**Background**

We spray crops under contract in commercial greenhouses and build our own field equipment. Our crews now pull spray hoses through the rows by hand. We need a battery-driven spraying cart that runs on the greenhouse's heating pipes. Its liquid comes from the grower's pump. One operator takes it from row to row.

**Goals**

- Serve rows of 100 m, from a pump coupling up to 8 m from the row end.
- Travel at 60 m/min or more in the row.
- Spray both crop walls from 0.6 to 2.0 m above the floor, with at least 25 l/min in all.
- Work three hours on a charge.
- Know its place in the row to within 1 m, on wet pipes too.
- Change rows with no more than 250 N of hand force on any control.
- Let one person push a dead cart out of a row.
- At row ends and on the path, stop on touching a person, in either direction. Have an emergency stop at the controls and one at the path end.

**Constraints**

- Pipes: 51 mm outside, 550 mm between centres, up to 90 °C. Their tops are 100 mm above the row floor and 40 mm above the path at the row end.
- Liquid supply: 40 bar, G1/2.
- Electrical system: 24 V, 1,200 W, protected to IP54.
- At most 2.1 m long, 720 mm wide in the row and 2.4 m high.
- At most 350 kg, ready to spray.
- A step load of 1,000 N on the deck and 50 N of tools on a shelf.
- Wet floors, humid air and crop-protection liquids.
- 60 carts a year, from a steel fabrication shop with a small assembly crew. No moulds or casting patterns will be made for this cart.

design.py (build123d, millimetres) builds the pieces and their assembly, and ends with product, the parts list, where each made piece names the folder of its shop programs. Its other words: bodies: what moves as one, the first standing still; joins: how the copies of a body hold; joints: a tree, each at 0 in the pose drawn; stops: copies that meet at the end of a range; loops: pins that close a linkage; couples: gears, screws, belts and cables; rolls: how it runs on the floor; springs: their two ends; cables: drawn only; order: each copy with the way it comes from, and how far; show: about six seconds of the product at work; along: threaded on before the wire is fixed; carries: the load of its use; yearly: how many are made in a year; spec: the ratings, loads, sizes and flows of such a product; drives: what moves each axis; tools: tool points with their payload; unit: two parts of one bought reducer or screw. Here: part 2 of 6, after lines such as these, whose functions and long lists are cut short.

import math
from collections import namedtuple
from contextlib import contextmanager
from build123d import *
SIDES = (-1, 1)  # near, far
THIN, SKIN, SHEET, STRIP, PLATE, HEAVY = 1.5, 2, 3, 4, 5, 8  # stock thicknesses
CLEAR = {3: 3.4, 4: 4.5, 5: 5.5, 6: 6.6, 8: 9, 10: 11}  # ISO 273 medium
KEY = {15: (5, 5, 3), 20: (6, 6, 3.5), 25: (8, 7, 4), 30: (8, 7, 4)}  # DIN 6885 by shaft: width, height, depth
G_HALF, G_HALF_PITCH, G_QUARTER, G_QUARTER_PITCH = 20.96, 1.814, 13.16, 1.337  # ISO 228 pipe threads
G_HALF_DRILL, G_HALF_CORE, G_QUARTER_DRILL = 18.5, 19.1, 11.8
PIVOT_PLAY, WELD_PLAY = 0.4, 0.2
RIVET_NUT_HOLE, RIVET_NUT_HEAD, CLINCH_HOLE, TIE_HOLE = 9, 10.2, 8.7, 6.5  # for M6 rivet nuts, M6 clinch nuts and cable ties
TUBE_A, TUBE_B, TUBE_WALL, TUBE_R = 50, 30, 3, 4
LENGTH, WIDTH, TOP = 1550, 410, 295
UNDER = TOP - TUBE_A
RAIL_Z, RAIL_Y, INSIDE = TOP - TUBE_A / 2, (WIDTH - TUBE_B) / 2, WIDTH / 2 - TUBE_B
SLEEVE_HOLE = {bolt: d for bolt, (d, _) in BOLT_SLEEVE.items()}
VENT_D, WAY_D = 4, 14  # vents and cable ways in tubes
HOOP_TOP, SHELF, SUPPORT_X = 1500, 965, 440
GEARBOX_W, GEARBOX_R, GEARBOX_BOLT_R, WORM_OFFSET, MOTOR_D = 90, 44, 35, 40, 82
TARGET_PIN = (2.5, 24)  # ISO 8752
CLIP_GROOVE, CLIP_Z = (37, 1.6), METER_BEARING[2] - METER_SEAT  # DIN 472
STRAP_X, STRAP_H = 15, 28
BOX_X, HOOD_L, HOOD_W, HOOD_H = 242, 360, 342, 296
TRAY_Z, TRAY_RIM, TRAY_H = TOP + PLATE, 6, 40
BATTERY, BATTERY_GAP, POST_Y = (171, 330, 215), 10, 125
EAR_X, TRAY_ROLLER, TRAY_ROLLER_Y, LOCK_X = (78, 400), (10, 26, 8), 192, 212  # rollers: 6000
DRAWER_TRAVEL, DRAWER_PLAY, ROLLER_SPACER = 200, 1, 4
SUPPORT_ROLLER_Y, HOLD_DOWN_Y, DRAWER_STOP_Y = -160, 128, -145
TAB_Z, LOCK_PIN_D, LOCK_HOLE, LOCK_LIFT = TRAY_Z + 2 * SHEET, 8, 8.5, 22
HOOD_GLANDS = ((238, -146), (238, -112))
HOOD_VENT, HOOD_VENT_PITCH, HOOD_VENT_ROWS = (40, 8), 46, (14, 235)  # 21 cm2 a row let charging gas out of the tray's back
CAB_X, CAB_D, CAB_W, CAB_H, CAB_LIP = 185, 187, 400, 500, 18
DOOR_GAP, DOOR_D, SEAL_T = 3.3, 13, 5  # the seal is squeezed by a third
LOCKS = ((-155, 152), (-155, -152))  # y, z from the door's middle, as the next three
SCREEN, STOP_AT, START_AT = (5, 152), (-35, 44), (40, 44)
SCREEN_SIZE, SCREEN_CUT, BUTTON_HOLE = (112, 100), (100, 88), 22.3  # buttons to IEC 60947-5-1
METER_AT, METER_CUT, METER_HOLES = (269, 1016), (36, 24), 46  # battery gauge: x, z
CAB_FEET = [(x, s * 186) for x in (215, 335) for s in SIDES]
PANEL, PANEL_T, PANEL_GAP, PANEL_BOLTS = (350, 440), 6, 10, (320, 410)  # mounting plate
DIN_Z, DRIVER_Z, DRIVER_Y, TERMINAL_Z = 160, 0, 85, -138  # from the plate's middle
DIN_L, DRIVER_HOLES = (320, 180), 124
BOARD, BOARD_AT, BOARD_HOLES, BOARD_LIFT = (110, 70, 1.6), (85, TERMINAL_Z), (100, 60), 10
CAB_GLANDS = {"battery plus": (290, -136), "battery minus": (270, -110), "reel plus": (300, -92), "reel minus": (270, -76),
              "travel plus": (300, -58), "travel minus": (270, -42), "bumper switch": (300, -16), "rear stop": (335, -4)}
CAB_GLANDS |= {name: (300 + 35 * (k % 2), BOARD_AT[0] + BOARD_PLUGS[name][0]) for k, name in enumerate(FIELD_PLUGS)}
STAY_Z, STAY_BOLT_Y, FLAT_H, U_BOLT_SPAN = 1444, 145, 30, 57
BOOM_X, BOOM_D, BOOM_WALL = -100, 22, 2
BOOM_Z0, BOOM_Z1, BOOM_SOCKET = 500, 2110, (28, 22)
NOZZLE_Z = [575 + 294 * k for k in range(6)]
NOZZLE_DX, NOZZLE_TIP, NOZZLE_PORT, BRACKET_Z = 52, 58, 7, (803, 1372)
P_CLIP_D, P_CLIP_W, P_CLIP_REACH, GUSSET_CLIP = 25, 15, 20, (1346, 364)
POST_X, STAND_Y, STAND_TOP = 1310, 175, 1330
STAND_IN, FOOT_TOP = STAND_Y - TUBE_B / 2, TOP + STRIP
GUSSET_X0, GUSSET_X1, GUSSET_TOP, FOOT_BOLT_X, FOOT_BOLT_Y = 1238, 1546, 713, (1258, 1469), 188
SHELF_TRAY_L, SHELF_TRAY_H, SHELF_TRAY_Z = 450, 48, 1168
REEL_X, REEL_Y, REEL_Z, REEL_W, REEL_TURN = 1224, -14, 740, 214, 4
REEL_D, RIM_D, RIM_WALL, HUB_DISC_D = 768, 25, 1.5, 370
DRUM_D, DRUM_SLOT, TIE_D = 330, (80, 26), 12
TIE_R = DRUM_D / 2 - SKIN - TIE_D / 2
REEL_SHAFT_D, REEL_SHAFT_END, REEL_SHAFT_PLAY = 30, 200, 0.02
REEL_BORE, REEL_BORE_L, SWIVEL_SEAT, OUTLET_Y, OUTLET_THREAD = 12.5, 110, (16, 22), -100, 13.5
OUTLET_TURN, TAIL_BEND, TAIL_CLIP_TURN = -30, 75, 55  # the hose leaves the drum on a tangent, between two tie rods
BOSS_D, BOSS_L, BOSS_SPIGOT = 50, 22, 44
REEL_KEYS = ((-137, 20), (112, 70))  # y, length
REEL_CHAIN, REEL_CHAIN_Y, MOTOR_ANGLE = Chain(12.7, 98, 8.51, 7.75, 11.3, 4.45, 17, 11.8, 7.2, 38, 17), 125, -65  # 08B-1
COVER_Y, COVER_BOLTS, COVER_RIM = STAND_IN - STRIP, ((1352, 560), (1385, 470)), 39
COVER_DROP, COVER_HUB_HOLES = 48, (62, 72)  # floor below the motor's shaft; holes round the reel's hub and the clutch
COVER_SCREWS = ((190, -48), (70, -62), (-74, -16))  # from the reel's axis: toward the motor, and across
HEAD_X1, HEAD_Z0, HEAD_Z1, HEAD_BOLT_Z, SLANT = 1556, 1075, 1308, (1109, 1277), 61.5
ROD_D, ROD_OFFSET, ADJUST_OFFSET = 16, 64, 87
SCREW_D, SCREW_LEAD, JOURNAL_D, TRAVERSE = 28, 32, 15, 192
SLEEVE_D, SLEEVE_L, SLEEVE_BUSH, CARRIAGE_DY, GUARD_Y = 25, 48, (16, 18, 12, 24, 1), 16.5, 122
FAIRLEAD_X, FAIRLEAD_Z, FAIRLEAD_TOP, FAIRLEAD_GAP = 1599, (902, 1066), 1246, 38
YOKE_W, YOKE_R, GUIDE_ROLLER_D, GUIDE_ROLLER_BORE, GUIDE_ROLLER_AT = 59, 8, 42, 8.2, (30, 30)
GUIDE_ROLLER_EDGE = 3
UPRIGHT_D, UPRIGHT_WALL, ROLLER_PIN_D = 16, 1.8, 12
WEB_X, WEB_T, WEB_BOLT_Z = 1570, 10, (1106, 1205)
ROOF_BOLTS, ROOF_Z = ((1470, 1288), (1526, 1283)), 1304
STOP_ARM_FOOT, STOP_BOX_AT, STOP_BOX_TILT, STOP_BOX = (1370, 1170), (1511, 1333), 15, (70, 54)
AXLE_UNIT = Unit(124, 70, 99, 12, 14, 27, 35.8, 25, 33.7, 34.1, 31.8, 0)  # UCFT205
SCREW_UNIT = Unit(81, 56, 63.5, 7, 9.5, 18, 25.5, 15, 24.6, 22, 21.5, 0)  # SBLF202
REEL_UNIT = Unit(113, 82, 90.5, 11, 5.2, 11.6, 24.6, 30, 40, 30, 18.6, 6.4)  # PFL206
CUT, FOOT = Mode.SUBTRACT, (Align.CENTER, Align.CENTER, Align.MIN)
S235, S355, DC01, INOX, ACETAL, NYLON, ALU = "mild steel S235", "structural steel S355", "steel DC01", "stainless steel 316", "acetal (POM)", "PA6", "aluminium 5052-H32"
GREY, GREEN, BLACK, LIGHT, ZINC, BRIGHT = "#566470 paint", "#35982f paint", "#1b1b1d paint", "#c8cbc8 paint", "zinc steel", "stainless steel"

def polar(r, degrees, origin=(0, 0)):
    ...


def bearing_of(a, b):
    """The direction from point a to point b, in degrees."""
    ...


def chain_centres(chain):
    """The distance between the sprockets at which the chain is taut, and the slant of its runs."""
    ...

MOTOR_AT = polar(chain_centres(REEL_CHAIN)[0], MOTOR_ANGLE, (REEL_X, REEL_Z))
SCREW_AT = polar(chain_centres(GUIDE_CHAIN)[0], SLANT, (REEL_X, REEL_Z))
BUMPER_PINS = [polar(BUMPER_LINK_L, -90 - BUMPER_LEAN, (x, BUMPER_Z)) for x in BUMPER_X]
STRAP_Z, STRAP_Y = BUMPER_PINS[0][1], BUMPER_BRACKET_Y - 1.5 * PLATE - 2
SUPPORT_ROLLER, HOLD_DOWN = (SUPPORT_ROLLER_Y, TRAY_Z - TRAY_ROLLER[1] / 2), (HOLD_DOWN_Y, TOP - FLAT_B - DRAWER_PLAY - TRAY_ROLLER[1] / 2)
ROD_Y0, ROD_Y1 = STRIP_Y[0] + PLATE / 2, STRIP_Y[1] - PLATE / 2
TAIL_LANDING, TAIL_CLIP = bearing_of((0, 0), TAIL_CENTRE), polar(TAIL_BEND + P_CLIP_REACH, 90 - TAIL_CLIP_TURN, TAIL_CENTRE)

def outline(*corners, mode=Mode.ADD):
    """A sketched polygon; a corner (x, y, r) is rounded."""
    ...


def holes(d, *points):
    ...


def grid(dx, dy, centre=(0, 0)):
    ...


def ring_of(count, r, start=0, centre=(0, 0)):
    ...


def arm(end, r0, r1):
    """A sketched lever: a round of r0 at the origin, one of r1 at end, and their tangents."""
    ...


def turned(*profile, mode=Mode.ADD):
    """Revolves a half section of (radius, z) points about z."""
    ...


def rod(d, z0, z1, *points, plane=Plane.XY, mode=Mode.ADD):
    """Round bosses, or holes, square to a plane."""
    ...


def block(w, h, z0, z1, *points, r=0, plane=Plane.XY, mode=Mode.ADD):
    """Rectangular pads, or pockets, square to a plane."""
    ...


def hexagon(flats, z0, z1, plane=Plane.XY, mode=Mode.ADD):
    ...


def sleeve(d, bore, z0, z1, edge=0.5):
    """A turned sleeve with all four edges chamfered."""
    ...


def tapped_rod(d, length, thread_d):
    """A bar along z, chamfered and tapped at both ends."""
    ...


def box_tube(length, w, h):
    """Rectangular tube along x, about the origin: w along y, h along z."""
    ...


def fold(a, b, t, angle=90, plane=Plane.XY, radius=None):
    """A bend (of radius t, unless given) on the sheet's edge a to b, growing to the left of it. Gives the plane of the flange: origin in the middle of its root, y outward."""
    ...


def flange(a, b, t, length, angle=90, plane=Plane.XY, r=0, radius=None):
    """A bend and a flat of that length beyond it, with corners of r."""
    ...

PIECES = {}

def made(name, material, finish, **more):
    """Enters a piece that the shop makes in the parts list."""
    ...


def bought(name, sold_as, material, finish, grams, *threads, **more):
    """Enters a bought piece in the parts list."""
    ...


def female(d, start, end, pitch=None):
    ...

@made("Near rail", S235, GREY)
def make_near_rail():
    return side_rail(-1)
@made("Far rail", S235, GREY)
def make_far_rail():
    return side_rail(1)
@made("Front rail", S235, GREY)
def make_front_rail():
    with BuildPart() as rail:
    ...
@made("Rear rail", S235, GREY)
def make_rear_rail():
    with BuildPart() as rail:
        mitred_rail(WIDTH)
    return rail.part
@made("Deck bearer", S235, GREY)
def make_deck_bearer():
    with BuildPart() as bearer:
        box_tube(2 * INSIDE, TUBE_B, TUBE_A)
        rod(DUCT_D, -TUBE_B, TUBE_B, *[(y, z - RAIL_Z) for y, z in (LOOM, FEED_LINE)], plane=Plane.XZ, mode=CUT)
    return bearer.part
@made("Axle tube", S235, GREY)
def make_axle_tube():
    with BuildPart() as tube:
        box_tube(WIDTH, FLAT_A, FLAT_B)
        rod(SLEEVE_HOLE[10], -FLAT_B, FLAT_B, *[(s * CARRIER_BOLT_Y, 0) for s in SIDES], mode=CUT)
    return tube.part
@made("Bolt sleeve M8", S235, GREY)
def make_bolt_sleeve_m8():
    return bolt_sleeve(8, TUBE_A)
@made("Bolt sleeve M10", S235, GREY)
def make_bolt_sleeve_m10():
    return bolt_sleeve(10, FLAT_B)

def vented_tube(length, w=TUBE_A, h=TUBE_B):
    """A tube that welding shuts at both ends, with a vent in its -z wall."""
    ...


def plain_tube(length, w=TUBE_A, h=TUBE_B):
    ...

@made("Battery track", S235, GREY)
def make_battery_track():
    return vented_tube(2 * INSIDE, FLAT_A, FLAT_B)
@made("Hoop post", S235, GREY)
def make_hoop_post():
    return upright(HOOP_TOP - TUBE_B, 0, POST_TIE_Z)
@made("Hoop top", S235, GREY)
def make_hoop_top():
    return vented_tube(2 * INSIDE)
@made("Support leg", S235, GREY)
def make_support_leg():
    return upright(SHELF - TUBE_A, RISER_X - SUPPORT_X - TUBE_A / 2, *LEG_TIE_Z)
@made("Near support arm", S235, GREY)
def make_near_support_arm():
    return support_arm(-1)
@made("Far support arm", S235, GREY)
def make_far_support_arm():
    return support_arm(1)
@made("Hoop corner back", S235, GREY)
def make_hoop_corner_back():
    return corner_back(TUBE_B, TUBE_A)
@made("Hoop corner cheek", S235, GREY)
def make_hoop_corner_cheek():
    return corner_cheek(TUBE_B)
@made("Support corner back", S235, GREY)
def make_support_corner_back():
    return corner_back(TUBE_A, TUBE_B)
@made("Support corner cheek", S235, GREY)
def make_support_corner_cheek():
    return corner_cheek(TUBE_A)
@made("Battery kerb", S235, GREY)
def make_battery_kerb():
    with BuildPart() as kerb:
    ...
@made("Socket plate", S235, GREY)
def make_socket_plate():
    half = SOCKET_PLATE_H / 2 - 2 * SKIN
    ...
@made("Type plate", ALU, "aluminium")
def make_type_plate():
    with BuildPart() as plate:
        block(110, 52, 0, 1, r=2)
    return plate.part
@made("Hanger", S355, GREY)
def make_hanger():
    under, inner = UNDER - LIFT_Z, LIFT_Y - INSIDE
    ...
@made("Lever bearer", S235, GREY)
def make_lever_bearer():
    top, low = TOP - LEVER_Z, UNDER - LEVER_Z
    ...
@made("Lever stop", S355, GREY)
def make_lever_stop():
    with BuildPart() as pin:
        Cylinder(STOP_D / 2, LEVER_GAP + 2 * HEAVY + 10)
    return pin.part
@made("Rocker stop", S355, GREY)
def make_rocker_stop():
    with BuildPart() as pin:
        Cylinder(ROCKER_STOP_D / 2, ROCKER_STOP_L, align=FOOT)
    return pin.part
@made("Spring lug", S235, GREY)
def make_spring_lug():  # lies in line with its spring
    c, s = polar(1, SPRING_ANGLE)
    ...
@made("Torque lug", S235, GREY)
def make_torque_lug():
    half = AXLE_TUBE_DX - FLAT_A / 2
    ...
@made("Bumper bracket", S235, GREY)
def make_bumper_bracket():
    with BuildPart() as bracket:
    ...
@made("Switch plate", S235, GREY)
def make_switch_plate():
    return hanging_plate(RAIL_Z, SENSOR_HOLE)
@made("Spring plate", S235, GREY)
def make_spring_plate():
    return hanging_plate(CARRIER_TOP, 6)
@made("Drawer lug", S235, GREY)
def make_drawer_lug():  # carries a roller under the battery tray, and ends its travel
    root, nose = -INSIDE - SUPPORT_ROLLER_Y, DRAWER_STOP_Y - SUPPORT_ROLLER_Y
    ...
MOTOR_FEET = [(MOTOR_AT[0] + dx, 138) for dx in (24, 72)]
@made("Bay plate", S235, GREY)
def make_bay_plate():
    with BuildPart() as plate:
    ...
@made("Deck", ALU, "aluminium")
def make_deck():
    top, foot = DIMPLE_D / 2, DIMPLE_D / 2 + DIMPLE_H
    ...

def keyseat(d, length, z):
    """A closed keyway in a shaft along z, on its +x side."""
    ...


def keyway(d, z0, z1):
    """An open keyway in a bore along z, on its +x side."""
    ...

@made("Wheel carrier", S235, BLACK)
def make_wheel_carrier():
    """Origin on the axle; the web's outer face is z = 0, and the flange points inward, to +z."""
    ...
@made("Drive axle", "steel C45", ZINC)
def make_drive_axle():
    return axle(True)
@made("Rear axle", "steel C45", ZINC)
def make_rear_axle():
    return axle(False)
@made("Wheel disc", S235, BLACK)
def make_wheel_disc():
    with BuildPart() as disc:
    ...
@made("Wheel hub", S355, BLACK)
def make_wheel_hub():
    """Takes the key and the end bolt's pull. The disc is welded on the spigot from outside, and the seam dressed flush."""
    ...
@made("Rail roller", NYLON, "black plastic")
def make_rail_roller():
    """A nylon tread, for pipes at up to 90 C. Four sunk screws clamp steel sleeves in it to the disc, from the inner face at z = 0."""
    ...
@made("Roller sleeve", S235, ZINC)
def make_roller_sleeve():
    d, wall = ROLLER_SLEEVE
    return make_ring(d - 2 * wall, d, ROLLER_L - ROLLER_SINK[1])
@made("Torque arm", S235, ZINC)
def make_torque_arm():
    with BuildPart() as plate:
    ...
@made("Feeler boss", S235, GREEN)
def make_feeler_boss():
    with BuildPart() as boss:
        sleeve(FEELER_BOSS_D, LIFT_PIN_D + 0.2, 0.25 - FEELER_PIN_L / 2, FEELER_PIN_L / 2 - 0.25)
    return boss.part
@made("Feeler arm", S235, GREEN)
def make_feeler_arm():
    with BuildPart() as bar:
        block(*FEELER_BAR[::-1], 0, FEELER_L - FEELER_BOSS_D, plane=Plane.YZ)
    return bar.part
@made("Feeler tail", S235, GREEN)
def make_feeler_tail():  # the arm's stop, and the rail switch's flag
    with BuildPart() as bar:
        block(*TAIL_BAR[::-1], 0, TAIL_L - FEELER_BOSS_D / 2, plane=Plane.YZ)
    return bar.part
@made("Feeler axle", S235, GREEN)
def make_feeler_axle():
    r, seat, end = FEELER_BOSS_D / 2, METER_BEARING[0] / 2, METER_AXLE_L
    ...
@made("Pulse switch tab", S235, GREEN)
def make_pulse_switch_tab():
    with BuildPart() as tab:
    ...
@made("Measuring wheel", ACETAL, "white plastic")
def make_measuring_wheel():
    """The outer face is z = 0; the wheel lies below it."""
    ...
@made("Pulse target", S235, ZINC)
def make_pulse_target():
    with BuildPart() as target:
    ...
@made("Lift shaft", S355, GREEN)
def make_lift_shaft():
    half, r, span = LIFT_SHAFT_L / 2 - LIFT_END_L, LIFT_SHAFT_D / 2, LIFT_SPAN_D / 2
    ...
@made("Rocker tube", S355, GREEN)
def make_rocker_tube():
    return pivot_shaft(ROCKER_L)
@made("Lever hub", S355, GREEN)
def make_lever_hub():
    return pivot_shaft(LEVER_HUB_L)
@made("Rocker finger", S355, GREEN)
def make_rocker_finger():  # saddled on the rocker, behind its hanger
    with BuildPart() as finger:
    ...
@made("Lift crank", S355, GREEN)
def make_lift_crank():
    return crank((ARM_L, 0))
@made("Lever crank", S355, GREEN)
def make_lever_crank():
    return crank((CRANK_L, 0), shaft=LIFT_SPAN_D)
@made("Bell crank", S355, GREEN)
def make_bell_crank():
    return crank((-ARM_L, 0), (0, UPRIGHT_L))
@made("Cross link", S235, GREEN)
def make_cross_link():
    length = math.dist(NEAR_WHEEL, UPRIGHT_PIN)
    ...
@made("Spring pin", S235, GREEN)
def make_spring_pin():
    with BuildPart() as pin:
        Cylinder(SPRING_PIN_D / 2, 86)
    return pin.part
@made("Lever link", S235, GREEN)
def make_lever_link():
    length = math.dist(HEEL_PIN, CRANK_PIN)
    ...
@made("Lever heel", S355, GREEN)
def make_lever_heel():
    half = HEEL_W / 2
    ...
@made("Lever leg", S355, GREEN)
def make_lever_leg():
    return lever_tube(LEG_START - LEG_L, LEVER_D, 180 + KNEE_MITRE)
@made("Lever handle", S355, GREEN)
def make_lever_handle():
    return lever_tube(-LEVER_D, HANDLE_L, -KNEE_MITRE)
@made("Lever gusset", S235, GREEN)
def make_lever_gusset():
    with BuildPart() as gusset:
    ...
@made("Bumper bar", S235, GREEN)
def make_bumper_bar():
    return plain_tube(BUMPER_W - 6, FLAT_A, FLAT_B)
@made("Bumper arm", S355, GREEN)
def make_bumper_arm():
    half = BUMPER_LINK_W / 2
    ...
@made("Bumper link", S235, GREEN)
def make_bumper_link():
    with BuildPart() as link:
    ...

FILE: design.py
@made("Bumper strap", S235, GREEN)
def make_bumper_strap():
    half, h = STRAP_Y - 2 * PLATE, STRAP_H / 2
    pins = [STRAP_X - 2 * PLATE - x for x, _ in BUMPER_PINS]
    with BuildPart() as strap:
        with BuildSketch():
            Rectangle(2 * half, STRAP_H)
            holes(10, (0, 0), *[(s * y, 0) for s in SIDES for y in (50, 80, 140)])
        extrude(amount=PLATE)
        for s in SIDES:
            leg = flange((s * half, s * h), (s * half, -s * h), PLATE, pins[0] + 13, r=10)
            rod(8 + PIVOT_PLAY, 0, PLATE, *[(0, y) for y in pins], plane=leg, mode=CUT)
    return strap.part


# ---------------------------------------------------------------- battery box


def pan(length, width, height, t):  # the corners are welded shut; their beads are not drawn
    """An open box, folded up on four sides, whose long walls lap the short ones."""
    a, b, gap, rise = length / 2 - 2 * t, width / 2 - 2 * t, t / 2, height - 2 * t
    block(2 * a, 2 * b, 0, t)
    for s in SIDES:
        block(length, rise, 0, t, (0, rise / 2), plane=fold((s * (gap - a), s * b), (s * (a - gap), s * b), t))
        block(width - 2 * (t + WELD_PLAY), rise, 0, t, (0, rise / 2), plane=fold((s * a, s * (b - gap)), (s * a, s * (gap - b)), t))


@made("Battery tray", S235, GREEN)
def make_battery_tray():
    with BuildPart() as tray:
        pan(HOOD_L + 2 * TRAY_RIM, HOOD_W + 2 * TRAY_RIM, TRAY_H, SHEET)
        rod(8.2, 0, SHEET, mode=CUT)
        rod(12, 0, SHEET, (0, -120), (0, 120), mode=CUT)  # drains and air inlets
    return tray.part


@made("Tray ear", S235, GREEN)
def make_tray_ear():
    root = HOOD_W / 2 + TRAY_RIM - TRAY_ROLLER_Y
    with BuildPart() as ear:
        with BuildSketch():
            outline((root, -11), (13, -11, 8), (13, 8, 8), (root + 4, 31), (root, 31))
            holes(10.2, (0, 0))
        extrude(amount=PLATE / 2, both=True)
    return ear.part


@made("Tray keel", S235, GREEN)
def make_tray_keel():
    """Runs beside a track, with a roller under it that keeps the drawn tray from tipping. Its two ends are the drawer's stops."""
    top, tail, nose = TRAY_Z - HOLD_DOWN[1], INSIDE - HOLD_DOWN_Y, DRAWER_STOP_Y + DRAWER_TRAVEL - HOLD_DOWN_Y
    with BuildPart() as keel:
        with BuildSketch():
            outline((nose, top), (nose, top - 18), (-14, top - 18, 4), (-14, -13, 8), (12, -13, 8), (tail, top - 22, 4), (tail, top))
            holes(10.2, (0, 0))
        extrude(amount=HEAVY / 2, both=True)
    return keel.part


def tray_tab(hole):
    """Stands out from the tray's wall, clear above a side rail."""
    root, half = HOOD_W / 2 + TRAY_RIM - RAIL_Y, hole / 2 + 6
    with BuildPart() as tab:
        with BuildSketch():
            outline((root, -half), (half, -half, 8), (half, half, 8), (root, half))
            holes(hole, (0, 0))
        extrude(amount=SHEET)
    return tab.part


@made("Tray lock tab", S235, GREEN)
def make_tray_lock_tab():
    return tray_tab(LOCK_HOLE)


@made("Tray pull", S235, GREEN)
def make_tray_pull():
    return tray_tab(20)


@made("Tray back", DC01, GREEN)
def make_tray_back():  # the hood's far wall
    a, top = HOOD_L / 2 - 2 * THIN, HOOD_H - SHEET - THIN - 2 * SKIN
    with BuildPart() as back:
        with BuildSketch():
            Rectangle(2 * a, top, align=(Align.CENTER, Align.MIN))
            with Locations(*[(k * HOOD_VENT_PITCH, top - down) for k in range(-3, 4) for down in HOOD_VENT_ROWS]):
                RectangleRounded(*HOOD_VENT, 3, mode=CUT)
        extrude(amount=SKIN)
        flange((-a, top), (a, top), SKIN, 12)
    return back.part


STUD_L, STUD_THREAD = SHEET + BATTERY[2] + 18, 18


@made("Battery stud", S235, GREEN)
def make_battery_stud():  # M8 at the top
    with BuildPart() as stud:
        Cylinder(4, STUD_L, align=FOOT)
        chamfer(stud.edges().filter_by(GeomType.CIRCLE), 0.8)
    return stud.part


@made("Battery clamp", S235, BLACK)
def make_battery_clamp():
    with BuildPart() as clamp:
        block(120, 50, 0, PLATE, r=8)
        rod(CLEAR[8], 0, PLATE, mode=CUT)
    return clamp.part


@made("Battery hood", DC01, GREEN)
def make_battery_hood():
    """Drawn on its back: the top's outer face is z = 0. It is open on the far side, so it lifts over the tray's rim and draws off under the socket."""
    a, b, eave = HOOD_L / 2, HOOD_W / 2 - 2 * THIN, HOOD_W / 2 + SHEET
    with BuildPart() as hood:
        with BuildSketch():
            outline((-a, -eave), (a, -eave), (a, b), (-a, b))
            holes(16.2, *[(x - BOX_X, -y) for x, y in HOOD_GLANDS])
        extrude(amount=THIN)
        flange((-a, b), (a, b), THIN, HOOD_H - 2 * THIN)
    return hood.part


@made("Hood end", DC01, GREEN)
def make_hood_end():
    half, top = HOOD_W / 2 - THIN, HOOD_H - THIN
    with BuildPart() as end:
        with BuildSketch():
            outline((-half, 0), (half, 0), (half, top, SKIN), (-half, top, SKIN))
        extrude(amount=THIN / 2, both=True)
    return end.part


# ---------------------------------------------------------------- cabinet


ENCLOSURE = "steel enclosure 500 x 400 x 200, IP66, with lift-off door and foamed seal, cut-outs by its maker"


@bought("Cabinet shell", ENCLOSURE, DC01, LIGHT, 6600)
def make_cabinet_shell():
    """Origin in the middle of the back's lower edge."""
    middle = (CAB_D / 2, 0)
    gauge = (METER_AT[0] - CAB_X, METER_AT[1] - SHELF)
    with BuildPart() as shell:
        block(CAB_D, CAB_W, 0, CAB_H, middle, r=2 * THIN)
        block(CAB_D - 2 * THIN, CAB_W - 2 * THIN, THIN, CAB_H - THIN, middle, r=THIN, mode=CUT)
        block(CAB_W - 2 * CAB_LIP, CAB_H - 2 * CAB_LIP, CAB_D / 2, CAB_D, (0, CAB_H / 2), plane=Plane.YZ, mode=CUT)
        rod(CLEAR[6], 0, THIN, *grid(*PANEL_BOLTS, (0, CAB_H / 2)), *[(s * STAY_BOLT_Y, STAY_Z - SHELF) for s in SIDES], plane=Plane.YZ, mode=CUT)
        rod(CLEAR[6], 0, THIN, *[(x - CAB_X, y) for x, y in CAB_FEET], mode=CUT)
        rod(16.2, 0, THIN, *[(x - CAB_X, y) for x, y in CAB_GLANDS.values()], mode=CUT)
        block(*METER_CUT, 0, CAB_W, gauge, r=1, plane=Plane.XZ, mode=CUT)
        rod(CLEAR[3], 0, CAB_W, *ring_of(2, METER_HOLES / 2, 0, gauge), plane=Plane.XZ, mode=CUT)
    return shell.part


@bought("Cabinet door", ENCLOSURE, DC01, LIGHT, 2800)
def make_cabinet_door():
    """Seen from inside: the outer face is z = 0, and own x points to the near side."""
    with BuildPart() as door:
        block(CAB_W, CAB_H - 2, 0, DOOR_D, r=2 * THIN)
        fillet(door.edges().group_by(Axis.Z)[0], SKIN)
        block(CAB_W - 2 * THIN, CAB_H - 2 - 2 * THIN, THIN, DOOR_D - SKIN, r=THIN, mode=CUT)
        block(CAB_W - 2 * CAB_LIP, CAB_H - 2 * CAB_LIP, THIN, DOOR_D, r=3, mode=CUT)
        block(*SCREEN_CUT, 0, THIN, (-SCREEN[0], SCREEN[1]), r=1, mode=CUT)
        rod(BUTTON_HOLE, 0, THIN, *[(-y, z) for y, z in (STOP_AT, START_AT, *LOCKS)], mode=CUT)
    return door.part


@bought("Door seal", ENCLOSURE, "foam", "black foam", 30)
def make_door_seal():
    with BuildPart() as seal:
        block(CAB_W - 8, CAB_H - 8, 0, SEAL_T, r=1)
        block(CAB_W - 2 * CAB_LIP, CAB_H - 2 * CAB_LIP, 0, SEAL_T, r=3, mode=CUT)
    return seal.part


DIN_AT = ((0, DIN_Z), ((DIN_L[1] - DIN_L[0]) / 2, TERMINAL_Z))
DIN_SCREWS = [(y + s * (length / 2 - 8), z) for (y, z), length in zip(DIN_AT, DIN_L) for s in SIDES]
DRIVER_SCREWS = [p for s in SIDES for p in ring_of(2, DRIVER_HOLES / 2, 0, (s * DRIVER_Y, DRIVER_Z))]


@made("Mounting plate", ALU, "aluminium")
def make_mounting_plate():  # also the motor controllers' heat sink
    with BuildPart() as plate:
        with BuildSketch():
            RectangleRounded(*PANEL, 6)
            holes(CLEAR[6], *grid(*PANEL_BOLTS))
            holes(4, *DIN_SCREWS, *DRIVER_SCREWS)
            holes(3, *grid(*BOARD_HOLES, BOARD_AT))
        extrude(amount=PANEL_T)
    return plate.part


@made("Interface board", "FR4", "green plastic")
def make_interface_board():
    with BuildPart() as board:
        with BuildSketch():
            Rectangle(*BOARD[:2])
            holes(3.2, *grid(*BOARD_HOLES))
        extrude(amount=BOARD[2])
    return board.part


@made("Cabinet stay", S235, GREEN)
def make_cabinet_stay():
    end, h = CAB_X - TUBE_A / 2 - 2 * STRIP, FLAT_H / 2
    with BuildPart() as stay:
        with BuildSketch():
            outline((-40, -h, 5), (end, -h), (end, h), (-40, h, 5))
            holes(CLEAR[6], *ring_of(2, U_BOLT_SPAN / 2))
        extrude(amount=STRIP)
        foot = flange((end, h), (end, -h), STRIP, 36, r=5)
        rod(CLEAR[6], 0, STRIP, (0, INSIDE - STAY_BOLT_Y - 2 * STRIP), plane=foot, mode=CUT)
    return stay.part


# ---------------------------------------------------------------- boom

BOOM_CLAMP_SPAN = BOOM_D + 6


@made("Boom bracket", S235, GREEN)
def make_boom_bracket():
    """A wide V from post to post; the boom lies on the outside of its flat nose, at z = 0."""
    nose, splay, h = 34, 22, FLAT_H / 2
    with BuildPart() as bracket:
        with BuildSketch():
            Rectangle(2 * nose, FLAT_H)
            holes(CLEAR[6], *ring_of(2, BOOM_CLAMP_SPAN / 2))
        extrude(amount=STRIP)
        slant = (INSIDE - nose - 2 * STRIP) / math.cos(math.radians(splay))
        post = TUBE_A / 2 - BOOM_X - BOOM_D / 2 - 2 * STRIP - slant * math.sin(math.radians(splay))
        for s in SIDES:
            wing = flange((s * nose, s * h), (s * nose, -s * h), STRIP, slant, splay)
            leg = flange((-h, slant), (h, slant), STRIP, post + 40, 90 - splay, wing, r=5)
            rod(CLEAR[6], 0, STRIP, *ring_of(2, U_BOLT_SPAN / 2, 90, (0, post)), plane=leg, mode=CUT)
    return bracket.part


@made("Boom tube", INOX, BRIGHT)
def make_boom_tube():
    with BuildPart() as boom:
        rod(BOOM_D, 0, BOOM_Z1 - BOOM_Z0)
        rod(BOOM_D - 2 * BOOM_WALL, 0, BOOM_Z1 - BOOM_Z0, mode=CUT)
        rod(NOZZLE_PORT, -BOOM_D, BOOM_D, *[(0, z - BOOM_Z0) for z in NOZZLE_Z], plane=Plane.YZ, mode=CUT)
    return boom.part


@made("Boom cap", INOX, BRIGHT)
def make_boom_cap():
    with BuildPart() as cap:
        Cylinder(BOOM_D / 2 - 0.5, SKIN, align=FOOT)
    return cap.part


@made("Boom socket", INOX, BRIGHT)
def make_boom_socket():  # G1/2
    with BuildPart() as socket:
        Cylinder(BOOM_SOCKET[0] / 2, BOOM_SOCKET[1], align=FOOT)
        chamfer(socket.edges().filter_by(GeomType.CIRCLE), 0.5)
        rod(G_HALF, 0, BOOM_SOCKET[1], mode=CUT)
    return socket.part


# ---------------------------------------------------------------- reel stand


def gusset(s, window):
    """Origin under the post, on the chassis; the outer face is z = 0, and the foot is folded outward."""
    x0, x1, low = GUSSET_X0 - POST_X, GUSSET_X1 - POST_X, 2 * STRIP
    shape = [(x0, low), (x1, low), (x1, 57), (53, GUSSET_TOP - TOP), (0, GUSSET_TOP - TOP), (0, 44), (x0, 44, 3)]
    with BuildPart() as plate:
        with BuildSketch():
            outline(*[(s * x, *rest) for x, *rest in shape])
            outline(*[(s * (x - POST_X), z - TOP, 3) for x, z in window], mode=CUT)
            if s < 0:
                holes(WAY_D, (0, POST_WAYS[0] - TOP))
                holes(6, (POST_X - GUSSET_CLIP[0], GUSSET_CLIP[1] - TOP))
            else:
                holes(CLEAR[6], *[(x - POST_X, z - TOP) for x, z in COVER_BOLTS])
        extrude(amount=STRIP)
        a, b = sorted((s * x0, s * x1))
        foot = flange((b, low), (a, low), STRIP, 38, -90, r=4)
        rod(CLEAR[8], 0, STRIP, *[((a + b) / 2 - s * (x - POST_X), FOOT_BOLT_Y - STAND_IN - STRIP) for x in FOOT_BOLT_X], plane=foot, mode=CUT)
    return plate.part


@made("Near gusset", S235, GREY)
def make_near_gusset():
    return gusset(-1, [(1366, 437), (1450, 437), (1486, 346), (1428, 328)])


@made("Far gusset", S235, GREY)
def make_far_gusset():
    return gusset(1, [(1400, 422), (1484, 422), (1434, 335), (1372, 335)])


POST_Z0, POST_Z1, POST_WAYS = FOOT_TOP, STAND_TOP - TUBE_B, (322, 1245)


@made("Reel post", S235, GREY)
def make_reel_post():
    """Own x points up, own z to the middle of the cart."""
    length, middle = POST_Z1 - POST_Z0, (POST_Z0 + POST_Z1) / 2
    with BuildPart() as post:
        box_tube(length, TUBE_A, TUBE_B)
        split(bisect_by=Plane((-length / 2, 0, -TUBE_B / 2), z_dir=Vector(1, 0, 0).rotate(Axis.Y, 8)))  # the foot clears the gusset's bend
        rod(SLEEVE_HOLE[8], -TUBE_A, TUBE_A, *[(z - middle, 0) for z in HEAD_BOLT_Z], plane=Plane.XZ, mode=CUT)
        rod(WAY_D, 0, TUBE_B, *[(z - middle, 0) for z in POST_WAYS], mode=CUT)  # cable ways
    return post.part


@made("Stand top", S235, GREY)
def make_stand_top():
    return plain_tube(2 * STAND_IN)


@made("Stand tie", S235, GREY)
def make_stand_tie():
    return vented_tube(2 * (STAND_IN - STRIP))


@made("Bearing lug", S235, GREY)
def make_bearing_lug():
    root = POST_X - TUBE_A / 2 - REEL_X
    with BuildPart() as lug:
        with BuildSketch():
            outline((root, 80), (-15, 61, 6), (-15, -61, 6), (root, -80))
            with Locations((-20, 0)):
                SlotCenterToCenter(40, 71, mode=CUT)  # the reel slides in from the front
            holes(CLEAR[10], *ring_of(2, REEL_UNIT.bolts / 2, 90))
        extrude(amount=PLATE / 2, both=True)
    return lug.part


@made("Top tray", DC01, GREY)
def make_top_tray():
    with BuildPart() as tray:
        pan(SHELF_TRAY_L, 2 * STAND_Y + TUBE_B - 2 * TUBE_R, SHELF_TRAY_H, SKIN)
    return tray.part


# ---------------------------------------------------------------- reel


def hub_openings():
    """What flange and hub disc share: two hand holes, four small holes and those of the tie rods."""
    for s in SIDES:
        outline((s * 42, -28, 20), (s * 98, -98, 22), (s * 130, -36, 90), (s * 130, 36, 90), (s * 98, 98, 22), (s * 42, 28, 20), mode=CUT)
    holes(11, *grid(110, 160))
    holes(CLEAR[8], *ring_of(6, TIE_R, 30))


@made("Reel flange", DC01, GREEN)
def make_reel_flange():
    r = REEL_D / 2 - RIM_D
    with BuildPart() as disc:
        with BuildSketch():
            Circle(r)
            for k in range(8):  # the edge stands back between the rim's welds
                outline((0, 0), polar(r + 30, 45 * k + 20), polar(r + 30, 45 * k + 47), mode=CUT)
            Circle(r - 4)
            holes(BOSS_D + 12, (0, 0))
            hub_openings()
        extrude(amount=SKIN / 2, both=True)
    return disc.part


@made("Reel rim", S235, GREEN)
def make_reel_rim():
    with BuildPart() as rim:
        Torus((REEL_D - RIM_D) / 2, RIM_D / 2)
        Torus((REEL_D - RIM_D) / 2, RIM_D / 2 - RIM_WALL, mode=CUT)
    return rim.part


@made("Hub disc", S235, GREEN)
def make_hub_disc():
    with BuildPart() as disc:
        with BuildSketch():
            Circle(HUB_DISC_D / 2)
            holes(BOSS_SPIGOT + WELD_PLAY, (0, 0))
            hub_openings()
        extrude(amount=SHEET)
    return disc.part


@made("Hub boss", S235, GREEN)
def make_hub_boss():
    r, spigot, bore, end = BOSS_D / 2, BOSS_SPIGOT / 2, REEL_SHAFT_D / 2, SHEET + BOSS_L
    with BuildPart() as boss:
        turned((bore, 0.5), (bore + 0.5, 0), (spigot - 0.5, 0), (spigot, 0.5), (spigot, SHEET), (r, SHEET), (r, end - 0.5), (r - 0.5, end), (bore + 0.5, end), (bore, end - 0.5))
        keyway(REEL_SHAFT_D, 0, end)
        rod(6, 0, r, (0, 16), plane=Plane.XZ, mode=CUT)
    return boss.part


@made("Reel drum", DC01, GREEN)
def make_reel_drum():  # the hose leaves by a notch at the seam
    r = DRUM_D / 2
    with BuildPart() as drum:
        turned((r - SKIN, -REEL_W / 2), (r, -REEL_W / 2), (r, REEL_W / 2), (r - SKIN, REEL_W / 2))
        with BuildSketch(Plane.XZ):
            with Locations((r, REEL_Y - OUTLET_Y)):
                Rectangle(10, DRUM_SLOT[1])
        revolve(axis=-Axis.Z, revolution_arc=math.degrees(DRUM_SLOT[0] / (r - SKIN / 2)), mode=CUT)
    return drum.part


@made("Drum lug", S235, GREEN)
def make_drum_lug():  # anchors the hose
    reach = math.hypot(*TAIL_CLIP)
    with BuildPart() as lug:
        with BuildSketch():
            outline((reach - 14, -10, 6), (DRUM_D, -10), (DRUM_D, 10), (reach - 14, 10, 6))
            Circle(DRUM_D / 2 - SKIN, mode=Mode.INTERSECT)
            holes(6, (reach, 0))
        extrude(amount=HEAVY)
    return lug.part


@made("Tie rod", S235, ZINC)
def make_tie_rod():
    return tapped_rod(TIE_D, REEL_W, 8)


@made("Reel shaft", INOX, BRIGHT)
def make_reel_shaft():
    """Own z points to the near side, where the bore ends in G1/2 for the swivel."""
    r, end, core, drill, bore = (REEL_SHAFT_D - REEL_SHAFT_PLAY) / 2, REEL_SHAFT_END, G_HALF_CORE / 2, G_HALF_DRILL / 2, REEL_BORE / 2
    thread, hole, floor = [end - depth for depth in (*SWIVEL_SEAT, REEL_BORE_L)]
    outlet = Plane.YZ.rotated((0, 0, OUTLET_TURN))
    with BuildPart() as shaft:
        turned((0, -end), (r - 1, -end), (r, 1 - end), (r, end - 1), (r - 1, end), (G_HALF / 2, end), (G_HALF / 2, thread), (core, thread), (core, hole),
               (drill, hole), (bore, hole - 0.6 * (drill - bore)), (bore, floor), (0, floor - 0.6 * bore))
        rod(G_QUARTER_DRILL, 0, r, (0, -OUTLET_Y), plane=outlet, mode=CUT)
        rod(G_QUARTER, r - OUTLET_THREAD, r, (0, -OUTLET_Y), plane=outlet, mode=CUT)  # G1/4 for the hose
        for y, length in REEL_KEYS:
            keyseat(REEL_SHAFT_D, length, -y)
    return shaft.part


def beside_guide_chain(along, across):
    return polar(across, SLANT - MOTOR_ANGLE - 90, polar(along, SLANT - MOTOR_ANGLE))


def under_motor(behind, below):
    return polar(behind, -MOTOR_ANGLE, polar(below, -90 - MOTOR_ANGLE, COVER_MOTOR))


# The two chain covers have their origin on the reel's axis, and their own x points to the motor.
# Each has a welded inner wall; together they box in the reel's chain and three sprockets.
COVER_MOTOR, COVER_MOUTH, COVER_FLOOR = (chain_centres(REEL_CHAIN)[0], 0), 205, (-36, 70)
COVER_FEET = [under_motor(dx, COVER_DROP) for dx in COVER_FLOOR]
COVER_FRONT, COVER_REAR = [beside_guide_chain(COVER_MOUTH, -58), (-88, -42), (-30, -92), *COVER_FEET], [COVER_FEET[1], beside_guide_chain(COVER_MOUTH, 62)]


@made("Chain cover", DC01, GREY)
def make_chain_cover():  # outside and behind both chains
    with BuildPart() as cover:
        with BuildSketch() as face:
            outline(COVER_REAR[1], beside_guide_chain(400, 58), beside_guide_chain(345, -58), *COVER_FRONT)
            with Locations(Rot(0, 0, 180 - MOTOR_ANGLE) * Pos(70, 0)):
                SlotCenterToCenter(140, REEL_SHAFT_D + 6, mode=CUT)
            fillet(face.vertices().sort_by(Axis((0, 0, 0), (*polar(1, 180 - MOTOR_ANGLE), 0)))[-2:], 10)
            SlotCenterToCenter(REEL_UNIT.bolts, 24, 90 - MOTOR_ANGLE, mode=CUT)  # round the bearing's nuts
            holes(CLEAR[6], *COVER_SCREWS, *[polar(math.dist(p, (REEL_X, REEL_Z)), bearing_of((REEL_X, REEL_Z), p) - MOTOR_ANGLE) for p in COVER_BOLTS])
        extrude(amount=SKIN)
        flange(*COVER_REAR[::-1], SKIN, COVER_RIM)
    return cover.part


@made("Front chain cover", DC01, GREY)
def make_front_chain_cover():  # comes off by three screws to reach both chains and the clutch
    edge = [*COVER_FRONT[:-1], under_motor(COVER_FLOOR[1] - 3, COVER_DROP)]
    with BuildPart() as cover:
        with BuildSketch():
            outline(*edge, under_motor(58, 32), under_motor(-18, 32), (-20, -50, 10), (8, -22, 3), (-26, -6), (-56, -20, 20), (*beside_guide_chain(COVER_MOUTH, -38), 6))
            holes(CLINCH_HOLE, *COVER_SCREWS)
        extrude(amount=SKIN)
        for a, b in zip(edge[1:], edge):
            flange(polar(1, bearing_of(a, b), a), polar(1, bearing_of(b, a), b), SKIN, COVER_RIM - SKIN)
    return cover.part


def cover_wall(corner, ways):
    """The inner wall on the side of the corner given. The hubs come into their holes from these ways in the side view."""
    with BuildPart() as wall:
        with BuildSketch():
            outline(*COVER_FRONT, COVER_REAR[1])
            offset(amount=2 * SKIN)
            outline((0, 0), (600, 0), corner, beside_guide_chain(600, 0), mode=Mode.INTERSECT)
            for hub, d, way in zip(((0, 0), COVER_MOTOR), COVER_HUB_HOLES, ways):
                with Locations(Location(polar(60, way - MOTOR_ANGLE, hub), way - MOTOR_ANGLE)):
                    SlotCenterToCenter(120, d, mode=CUT)
        extrude(amount=THIN)
    return wall.part


@made("Rear cover wall", DC01, GREY)
def make_rear_cover_wall():
    return cover_wall((600, 600), (180, -90))


@made("Front cover wall", DC01, GREY)
def make_front_cover_wall():
    return cover_wall((-600, -900), (0, 0))


MOTOR_FACE_Y = 100


@made("Motor bracket", S235, GREY)
def make_motor_bracket():
    low = UNDER + STRIP + 2 * PLATE - MOTOR_AT[1]
    with BuildPart() as bracket:
        with BuildSketch():
            outline((-96, low), (0, low), (0, low + 20, 6), (42, -42, 14), (42, 42, 20), (-38, 42, 20), (-96, low + 26, 10))
            holes(44, (0, 0))
            holes(CLEAR[6], *ring_of(4, GEARBOX_BOLT_R, 45))
        extrude(amount=PLATE)
        foot = flange((0, low), (-96, low), PLATE, 44, r=6)
        with BuildSketch(foot):  # slots to tension the chain
            with Locations(*[(x - MOTOR_AT[0] - 48, y - MOTOR_FACE_Y - 2 * PLATE) for x, y in MOTOR_FEET]):
                SlotOverall(33, CLEAR[8])
        extrude(amount=PLATE, mode=CUT)
    return bracket.part


# ---------------------------------------------------------------- hose guide


def head_plate(s):
    """Origin on the reversing screw; the outer face is z = 0, and the flange for the post is folded outward."""
    def own(x, z, *r):
        return (s * (x - SCREW_AT[0]), z - SCREW_AT[1], *r)
    x0, lean = POST_X + TUBE_A / 2 + 2 * SHEET, 90 - s * (90 - SLANT)
    with BuildPart() as plate:
        with BuildSketch():
            outline(own(x0, HEAD_Z0), own(HEAD_X1, HEAD_Z0, 14), own(HEAD_X1, HEAD_Z1, 14), own(x0, HEAD_Z1))
            SlotCenterToCenter(2 * ROD_OFFSET, 26, rotation=lean, mode=CUT)
            with Locations(*ring_of(2, ADJUST_OFFSET, lean)):
                SlotCenterToCenter(4, CLEAR[6], rotation=lean, mode=CUT)
            holes(CLEAR[6], *[own(*p) for p in (*ROOF_BOLTS, *[STOP_ARM_FOOT] * (s < 0))])
        extrude(amount=SHEET)
        seat = flange(*[own(x0, z) for z in (HEAD_Z0, HEAD_Z1)[::s]], SHEET, 25, -90, r=5)
        rod(CLEAR[8], 0, SHEET, *[(s * (z - (HEAD_Z0 + HEAD_Z1) / 2), TUBE_B / 2 - SHEET) for z in HEAD_BOLT_Z], plane=seat, mode=CUT)
    return plate.part

@made("Near head plate", S235, GREEN)
def make_near_head_plate():
    return head_plate(-1)


@made("Far head plate", S235, GREEN)
def make_far_head_plate():
    return head_plate(1)


ROOF_X0, ROOF_X1 = 1440, 1545


@made("Head roof", DC01, GREEN)
def make_head_roof():
    a, b, middle = (ROOF_X1 - ROOF_X0) / 2, STAND_IN - SHEET - 2 * SKIN, (ROOF_X0 + ROOF_X1) / 2
    with BuildPart() as roof:
        block(2 * a, 2 * b, 0, SKIN)
        for s in SIDES:
            wall = flange((-s * a, s * b), (s * a, s * b), SKIN, 25, r=4)
            rod(CLEAR[6], 0, SKIN, *[(s * (x - middle), ROOF_Z - z - 2 * SKIN) for x, z in ROOF_BOLTS], plane=wall, mode=CUT)
    return roof.part


@made("Adjuster strip", S235, BLACK)
def make_adjuster_strip():
    with BuildPart() as strip:
        with BuildSketch():
            SlotOverall(2 * ADJUST_OFFSET + 20, 36)
            holes(24, (0, 0))
            holes(CLEAR[6], *ring_of(2, SCREW_UNIT.bolts / 2))
            holes(CLEAR[8], *ring_of(2, ROD_OFFSET))
            holes(CLEAR[6], *ring_of(2, ADJUST_OFFSET))
        extrude(amount=PLATE / 2, both=True)
    return strip.part


@made("Guide rod", INOX, BRIGHT)
def make_guide_rod():
    return tapped_rod(ROD_D, ROD_Y1 - ROD_Y0, 8)


@made("Chain guard", DC01, GREEN)
def make_chain_guard():
    """A channel along the guide chain, on the two rods; own x points up the slant."""
    x0, x1, half = -290, 80, 54
    edge = [(x0, half), (x1 - 32, half), (x1, 15), (x1, -15), (x1 - 32, -half), (x0, -half)]
    with BuildPart() as guard:
        with BuildSketch():
            outline(*edge)
            holes(SCREW_D + 4, (0, 0))
            holes(ROD_D + 0.3, *ring_of(2, ROD_OFFSET))
        extrude(amount=SKIN)
        for a, b in (edge[:2], edge[1:3], edge[3:5], edge[4:]):  # the upper rod and its collar fill the end
            flange(polar(1, bearing_of(a, b), a), polar(1, bearing_of(b, a), b), SKIN, COVER_Y - GUARD_Y - 3 * SKIN - 1)
    return guard.part


@made("Carriage plate", S355, GREEN)
def make_carriage_plate():
    rear, top, low = WEB_X + 14 - SCREW_AT[0], FAIRLEAD_TOP - 6 - SCREW_AT[1], FAIRLEAD_Z[1] + 2 * PLATE - SCREW_AT[1]
    with BuildPart() as plate:
        with BuildSketch():
            outline((rear, low, 4), (rear, top, 4), (60, top), (48, 80, 10), (12, 80, 16), (-44, 16, 20), (-58, -72, 16), (-10, low, 10))
            holes(SLEEVE_D + WELD_PLAY, *ring_of(2, ROD_OFFSET, SLANT))
            holes(SCREW_D + 4, (0, 0))
            holes(CLEAR[6], *ring_of(2, 28, SLANT + 90), *[(WEB_X - SCREW_AT[0], z - SCREW_AT[1]) for z in WEB_BOLT_Z])
        extrude(amount=PLATE / 2, both=True)
    return plate.part


@made("Carriage sleeve", S235, GREEN)
def make_carriage_sleeve():
    with BuildPart() as tube:
        sleeve(SLEEVE_D, SLEEVE_BUSH[1], -SLEEVE_L / 2, SLEEVE_L / 2)
    return tube.part


@made("Fairlead web", S355, GREEN)
def make_fairlead_web():
    low = FAIRLEAD_Z[1] + PLATE
    with BuildPart() as web:
        with BuildSketch():
            Rectangle(28, FAIRLEAD_TOP - low, align=(Align.CENTER, Align.MIN))
            holes(CLEAR[6], *[(0, z - low) for z in WEB_BOLT_Z])
        extrude(amount=WEB_T / 2, both=True)
    return web.part


@made("Fairlead cap", S235, GREEN)
def make_fairlead_cap():
    with BuildPart() as cap:
        with BuildSketch():
            outline((-48, -22, 4), (18, -22, 12), (18, 22, 12), (-48, 22, 4))
            holes(CLEAR[8], (0, 0))
        extrude(amount=SHEET)
    return cap.part


def yoke(front):
    """Holds both upright rollers and one level roller. Origin between the upright ones, on the outer face."""
    edge, half, (x, z) = YOKE_W / 2, YOKE_W / 2 - PLATE - YOKE_R, GUIDE_ROLLER_AT
    with BuildPart() as plate:
        with BuildSketch():
            outline((front, -edge, 6), (10, -edge), (10, -half), (x + 20, -half), (x + 20, half), (10, half), (10, edge), (front, edge, 6))
            holes(CLEAR[8], (0, 0), *ring_of(2, FAIRLEAD_GAP / 2, 90))
        extrude(amount=PLATE)
        for s in SIDES:
            ear = flange((x + 2 - s * 18, s * half), (x + 2 + s * 18, s * half), PLATE, z + 13 - PLATE - YOKE_R, r=16, radius=YOKE_R)
            rod(8 + PIVOT_PLAY, 0, PLATE, (-2 * s, z - PLATE - YOKE_R), plane=ear, mode=CUT)
    return plate.part


@made("Upper yoke", S355, GREEN)
def make_upper_yoke():
    return yoke(-130)


@made("Lower yoke", S355, GREEN)
def make_lower_yoke():
    return yoke(-12)


@made("Fairlead post", INOX, BRIGHT)
def make_fairlead_post():
    return tapped_rod(ROD_D, FAIRLEAD_TOP - FAIRLEAD_Z[1] - PLATE, 8)


@made("Roller pin", "brass C360", "brass")
def make_roller_pin():
    return tapped_rod(ROLLER_PIN_D, FAIRLEAD_Z[1] - FAIRLEAD_Z[0], 8)


@made("Upright roller", INOX, BRIGHT)
def make_upright_roller():
    with BuildPart() as roller:
        rod(UPRIGHT_D, 0.5, FAIRLEAD_Z[1] - FAIRLEAD_Z[0] - 0.5)
        rod(UPRIGHT_D - 2 * UPRIGHT_WALL, 0, FAIRLEAD_Z[1] - FAIRLEAD_Z[0], mode=CUT)
    return roller.part


@made("Level roller", ACETAL, "black plastic")
def make_level_roller():
    r, bore, end = GUIDE_ROLLER_D / 2, GUIDE_ROLLER_BORE / 2, YOKE_W / 2 - PLATE - 0.5
    half = [(r, end - GUIDE_ROLLER_EDGE), (r - GUIDE_ROLLER_EDGE, end), (bore + 0.5, end), (bore, end - 0.5)]
    with BuildPart() as roller:
        turned(*half, *[(a, -z) for a, z in reversed(half)])
    return roller.part


@made("Stop arm", S235, GREEN)
def make_stop_arm():
    """Origin under the stop box, own x along its tilted seat; the arm's inner face is z = 0."""
    bolts = [polar(math.dist(STOP_BOX_AT, p), bearing_of(STOP_BOX_AT, p) + STOP_BOX_TILT) for p in (STOP_ARM_FOOT, ROOF_BOLTS[0])]
    root = -2 * PLATE
    with BuildPart() as bracket:
        with BuildSketch() as strip:
            with Locations(Location(bolts[0], bearing_of(*bolts))):
                arm((300, 0), 14, 14)
            with Locations((0, root)):
                Rectangle(600, 300, align=(Align.CENTER, Align.MIN), mode=CUT)
            holes(CLEAR[6], *bolts)
        extrude(amount=PLATE)
        a, b = [v.X for v in strip.vertices().group_by(Axis.Y)[-1].sort_by(Axis.X)]
        seat = flange((a, root), (b, root), PLATE, 4, -90)
        block(STOP_BOX[0] + 6, STOP_BOX[0] + 2, 0, PLATE, (-(a + b) / 2, 40), r=4, plane=seat)
        rod(CLEAR[4], 0, PLATE, *ring_of(2, 27, 0, (-(a + b) / 2, 40)), plane=seat, mode=CUT)
    return bracket.part


# ---------------------------------------------------------------- standard parts

HEX = {3: (5.5, 2), 4: (7, 2.8), 6: (10, 4), 8: (13, 5.3), 10: (16, 6.4)}  # across flats, head height
NUT = {3: (2.4, 4), 4: (3.2, 5), 6: (5.2, 7), 8: (6.8, 9.2), 10: (8.4, 11.4)}  # height of the hexagon, and in all
CAP = {4: (7, 3), 5: (8.5, 4), 6: (10, 5), 8: (13, 6), 10: (16, 8)}  # head, key
BUTTON = {3: (5.7, 1.65, 2), 6: (10.5, 3.3, 4), 8: (14, 4.4, 5)}  # head, its height, key
WASHER_T = 1.6  # ISO 7089, M6 and M8
SHOULDER = {8: (6, 11, 13, 5.5, 4), 12: (10, 16, 18, 8, 6)}  # ISO 7379: thread, its length, head, its height, key


def shank(d, length):
    turned((0, 0), (d / 2, 0), (d / 2, 0.6 - length), (d / 2 - 0.6, -length), (0, -length))


def chamfered_hexagon(flats, height):
    turned((0, 0), (flats / 2, 0), (0.6 * flats, 0.08 * flats), (0.6 * flats, height - 0.08 * flats), (flats / 2, height), (0, height))
    hexagon(flats + 0.002, 0, height, mode=Mode.INTERSECT)


def make_hex_bolt(d, length):
    with BuildPart() as bolt:
        chamfered_hexagon(*HEX[d])
        shank(d, length)
    return bolt.part


def make_cap_screw(d, length):
    head, key = CAP[d]
    with BuildPart() as screw:
        turned((0, 0), (head / 2, 0), (head / 2, 0.9 * d), (0.45 * head, d), (0, d))
        hexagon(key, 0.45 * d, d, mode=CUT)
        shank(d, length)
    return screw.part


def make_button_screw(d, length):
    head, height, key = BUTTON[d]
    with BuildPart() as screw:
        turned((0, 0), (head / 2, 0), (head / 2, 0.15 * height), (0.45 * head, 0.4 * height), (0.35 * head, 0.75 * height), (0.23 * head, height), (0, height))
        hexagon(key, 0.4 * height, height, mode=CUT)
        shank(d, length)
    return screw.part


def make_set_screw(d, length):
    with BuildPart() as screw:
        shank(d, length)
        hexagon(d / 2, -0.39 * length, 0, mode=CUT)
    return screw.part


def make_shoulder_screw(d, length):
    thread, tail, head, height, key = SHOULDER[d]
    with BuildPart() as screw:
        turned((0, 0), (d / 2, 0), (d / 2, length), (head / 2, length), (head / 2, length + height - 0.6), (head / 2 - 0.6, length + height), (0, length + height))
        hexagon(key, length + 0.4 * height, length + height, mode=CUT)
        shank(thread, tail)
    return screw.part


def make_jam_nut(d):
    with BuildPart() as nut:
        chamfered_hexagon(HEX[d][0], NUT[d][0])
        rod(d, 0, NUT[d][0], mode=CUT)
    return nut.part


def make_lock_nut(d):
    flats, (height, whole) = HEX[d][0], NUT[d]
    with BuildPart() as nut:
        chamfered_hexagon(flats, height)
        turned((0, height), (0.47 * flats, height), (0.4 * flats, whole), (0, whole))
        rod(d, 0, whole, mode=CUT)
    return nut.part


def make_thin_nut(d, flats, height):
    with BuildPart() as nut:
        chamfered_hexagon(flats, height)
        rod(d, 0, height, mode=CUT)
    return nut.part


def make_ring(bore, d, height):
    """Washers, spacers and the rings of ball bearings."""
    with BuildPart() as ring:
        rod(d, 0, height)
        rod(bore, 0, height, mode=CUT)
    return ring.part


def make_key(shaft, length):
    with BuildPart() as key:
        with BuildSketch():
            SlotOverall(length, KEY[shaft][0])
        extrude(amount=KEY[shaft][1])
        chamfer(key.faces().filter_by(Axis.Z).edges(), 0.3)
    return key.part


def make_bush(bore, d, length, rim, t):
    r = (d + 0.07) / 2  # sold oversize for an H7 seat
    with BuildPart() as bush:
        turned((bore / 2 + 0.03, t), (rim / 2, t), (rim / 2, 0), (r, 0), (r, t + 1 - length), (d / 2 - 0.4, t - length), (bore / 2 + 0.03, t - length))
    return bush.part


PIECES.update({
    "Washer M8": {"bought": "ISO7089 M8"}, "Sensor nut": {"bought": "ISO4035 M12x1"}, "Clinch nut": {"bought": "CLINCH M6"},
    "Tray roller": {"bought": "BEARING 6000"}, "Wheel bearing inner": {"bought": "BEARING 6202"}, "Wheel bearing outer": {"bought": "BEARING 6202"},  # all sealed
})
bought("Wheel washer", "hardened shaft end washer M10, 30 x 5", "steel C45", "black zinc steel", 24)
bought("Roller washer", "large washer ISO 7093 M6, 18 x 1.6, zinc steel", "steel", ZINC, 2.8)
bought("Bearing washer", "thick washer M8, 21 x 2, zinc steel", "steel", ZINC, 4.5)
bought("Shim ring", "shim ring DIN988 10 x 16 x 1", "steel", ZINC, 1)
bought("Roller spacer", "spacer ring M10, 16 x 4, zinc steel", "steel", ZINC, 4)
bought("Plate spacer", "spacer sleeve M6, 12 x 10, aluminium", "aluminium", "aluminium", 2.2)
bought("Pivot bush", "flanged composite bush 12 x 14 x 9, flange 20", "bronze strip with PTFE lining", "bronze", 4)
bought("Sleeve bush", "flanged composite bush 16 x 18 x 12, flange 24", "bronze strip with PTFE lining", "bronze", 7)
COLLAR = (ROD_D, 28, 12)


def make_clinch_nut():
    with BuildPart() as nut:
        turned((3, -0.9), (CLINCH_HOLE / 2, -0.9), (CLINCH_HOLE / 2, 0), (5.5, 0), (5.5, 4), (3, 4))
    return nut.part


@bought("Rivet nut", "countersunk blind rivet nut M6 for a 3 mm wall, zinc-plated steel", "steel", ZINC, 3.4, female(6, -4.7, -11.2))
def make_rivet_nut():  # as set, without the collar that folds behind the wall
    r, head = RIVET_NUT_HOLE / 2, RIVET_NUT_HEAD / 2
    with BuildPart() as nut:
        turned((3.6, 0), (head, 0), (r, r - head), (r, -10.8), (r - 0.4, -11.2), (3, -11.2), (3, -4.7), (3.6, -4.7))
    return nut.part


@bought("Drawer pin", "detent pin 8 x 25 with knob, stainless", "stainless steel", BRIGHT, 30)
def make_drawer_pin():  # its sprung ball is drawn pressed in
    with BuildPart() as pin:
        turned((0, 0), (7, 0), (7, 3), (4, 5), (4, 16), (9, 20), (9, 26, 3), (0, 26))
        shank(LOCK_PIN_D, 32)
    return pin.part


@bought("Target pin", "slotted spring pin ISO 8752 2.5 x 24, stainless", "stainless steel", BRIGHT, 0.6)
def make_target_pin():
    d, length = TARGET_PIN
    with BuildPart() as pin:
        sleeve(d, d - 1, -length, 0, 0.2)
        block(0.3, d, -length, 0, (0, -d / 2), mode=CUT)
    return pin.part


@bought("Bore circlip", "bore circlip DIN 472 35 x 1.5, groove 37 x 1.6", "spring steel", "blackened steel", 3.3, flexible=True)
def make_bore_circlip():
    eyes = [(s * 5.9, -14.4) for s in SIDES]
    with BuildPart() as clip:
        with BuildSketch():
            Circle(CLIP_GROOVE[0] / 2)
            holes(31.6, (0, -0.7))
            with Locations(*eyes):
                Circle(2.4)
            Rectangle(6.8, CLIP_GROOVE[0], align=(Align.CENTER, Align.MAX), mode=CUT)
            holes(2.5, *eyes)
        extrude(amount=1.5)
    return clip.part


@bought("Rod collar", "shaft collar DIN705 A 16", "stainless steel", BRIGHT, 37, female(6, (14, 0, 6), (8, 0, 6)))
def make_rod_collar():
    with BuildPart() as collar:
        sleeve(COLLAR[1], COLLAR[0] + 0.04, 0, COLLAR[2])
        rod(6, 0, COLLAR[1], (0, COLLAR[2] / 2), plane=Plane.YZ, mode=CUT)
    return collar.part


# ---------------------------------------------------------------- bearings and drives


def make_unit_housing(unit):
    """Housing and outer ring; the flange's back is z = 0, and the bolts lie on x."""
    with BuildPart() as housing:
        with BuildSketch():
            for s in SIDES:
                arm((s * unit.bolts / 2, 0), unit.width / 2, (unit.length - unit.bolts) / 2)
            holes(unit.hole, *ring_of(2, unit.bolts / 2))
        extrude(amount=unit.flange)
        turned((0, 0), (0.44 * unit.width, 0), (0.44 * unit.width, unit.hub - 4), (0.39 * unit.width, unit.hub), (0.34 * unit.width, unit.hub), (0.33 * unit.width, unit.hub - 1.5), (0, unit.hub - 1.5))
        if unit.back:
            rod(0.82 * unit.width, -unit.back, 0)
        rod(unit.ring + 0.1, -unit.back, unit.hub, mode=CUT)
    return housing.part


def make_unit_ring(unit):
    with BuildPart() as ring:
        sleeve(unit.ring, unit.bore, unit.height - unit.ring_l, unit.height)
        rod(6, 0, unit.ring, (0, unit.grub), plane=Plane.YZ, mode=CUT)
    return ring.part


for name, unit, sold_as, metal, finish, grams in (
    ("Axle bearing", AXLE_UNIT, "two-bolt flange bearing unit UCFT205, sealed, shaft 25, for M10 bolts", "cast iron", BLACK, (520, 86)),
    ("Screw bearing", SCREW_UNIT, "oval flanged bearing unit SBLF202, shaft 15, bolts 63.5 apart", "cast iron", ZINC, (210, 45)),
    ("Reel bearing", REEL_UNIT, "pressed-steel flanged bearing unit PFL206, shaft 30, bolts 90.5 apart", "steel", ZINC, (290, 115)),
):
    bought(f"{name} housing", sold_as, metal, finish, grams[0])
    bought(f"{name} ring", sold_as, "bearing steel 100Cr6", "bright steel", grams[1], female(6, (unit.ring / 2, 0, unit.grub), (unit.bore / 2, 0, unit.grub)))

TRAVEL_MOTOR = "worm gear motor 24 V DC 500 W, 15:1, two starts, 200 rpm, 19 N m, hollow shaft 25, with spring brake and hand release, IP54"
REEL_MOTOR = "worm gear motor 24 V DC 400 W, 20:1, two starts, 150 rpm, 18 N m, shaft 20, IP54"
GEARBOX_THREADS = [female(6, (*p, GEARBOX_W / 2), (*p, GEARBOX_W / 2 - 14)) for p in ring_of(4, GEARBOX_BOLT_R, 45)]
TRAVEL_CAN, REEL_CAN, BRAKE_END, MOTOR_PLUG = (95, 255), (68, 177), 320, (135, 51)  # from the output
OUTPUT_GRUB, RELEASE_AT, RELEASE_Z = -GEARBOX_W / 2 - 7, (TRAVEL_CAN[1] + 26, WORM_OFFSET), -48


def gearbox(offset, motor_face):
    """The output is z; the worm lies along x, offset along y."""
    half = GEARBOX_W / 2
    with BuildPart() as case:
        rod(2 * GEARBOX_R, -half, half)
        rod(12, 12 - half, half - 12, *ring_of(8, GEARBOX_R - 2, 22.5))
        block(56, 64, -42, 62, (offset, 0), r=14, plane=Plane.YZ)
        rod(MOTOR_D + 2, 62, motor_face, (offset, 0), plane=Plane.YZ)
        rod(38.1, -half, half, mode=CUT)
        rod(6, half - 14, half, *ring_of(4, GEARBOX_BOLT_R, 45), mode=CUT)
    return case.part


def motor_can(offset, start, end):
    with BuildPart() as can:
        rod(MOTOR_D, start, end, (offset, 0), plane=Plane.YZ)
        block(50, 34, -20, 20, (MOTOR_PLUG[0], offset + MOTOR_PLUG[1] - 7), r=4)  # terminal box
    return can.part


@bought("Travel gearbox", TRAVEL_MOTOR, "aluminium", "#3a3b40 paint", 2400, *GEARBOX_THREADS)
def make_travel_gearbox():
    return gearbox(WORM_OFFSET, TRAVEL_CAN[0])
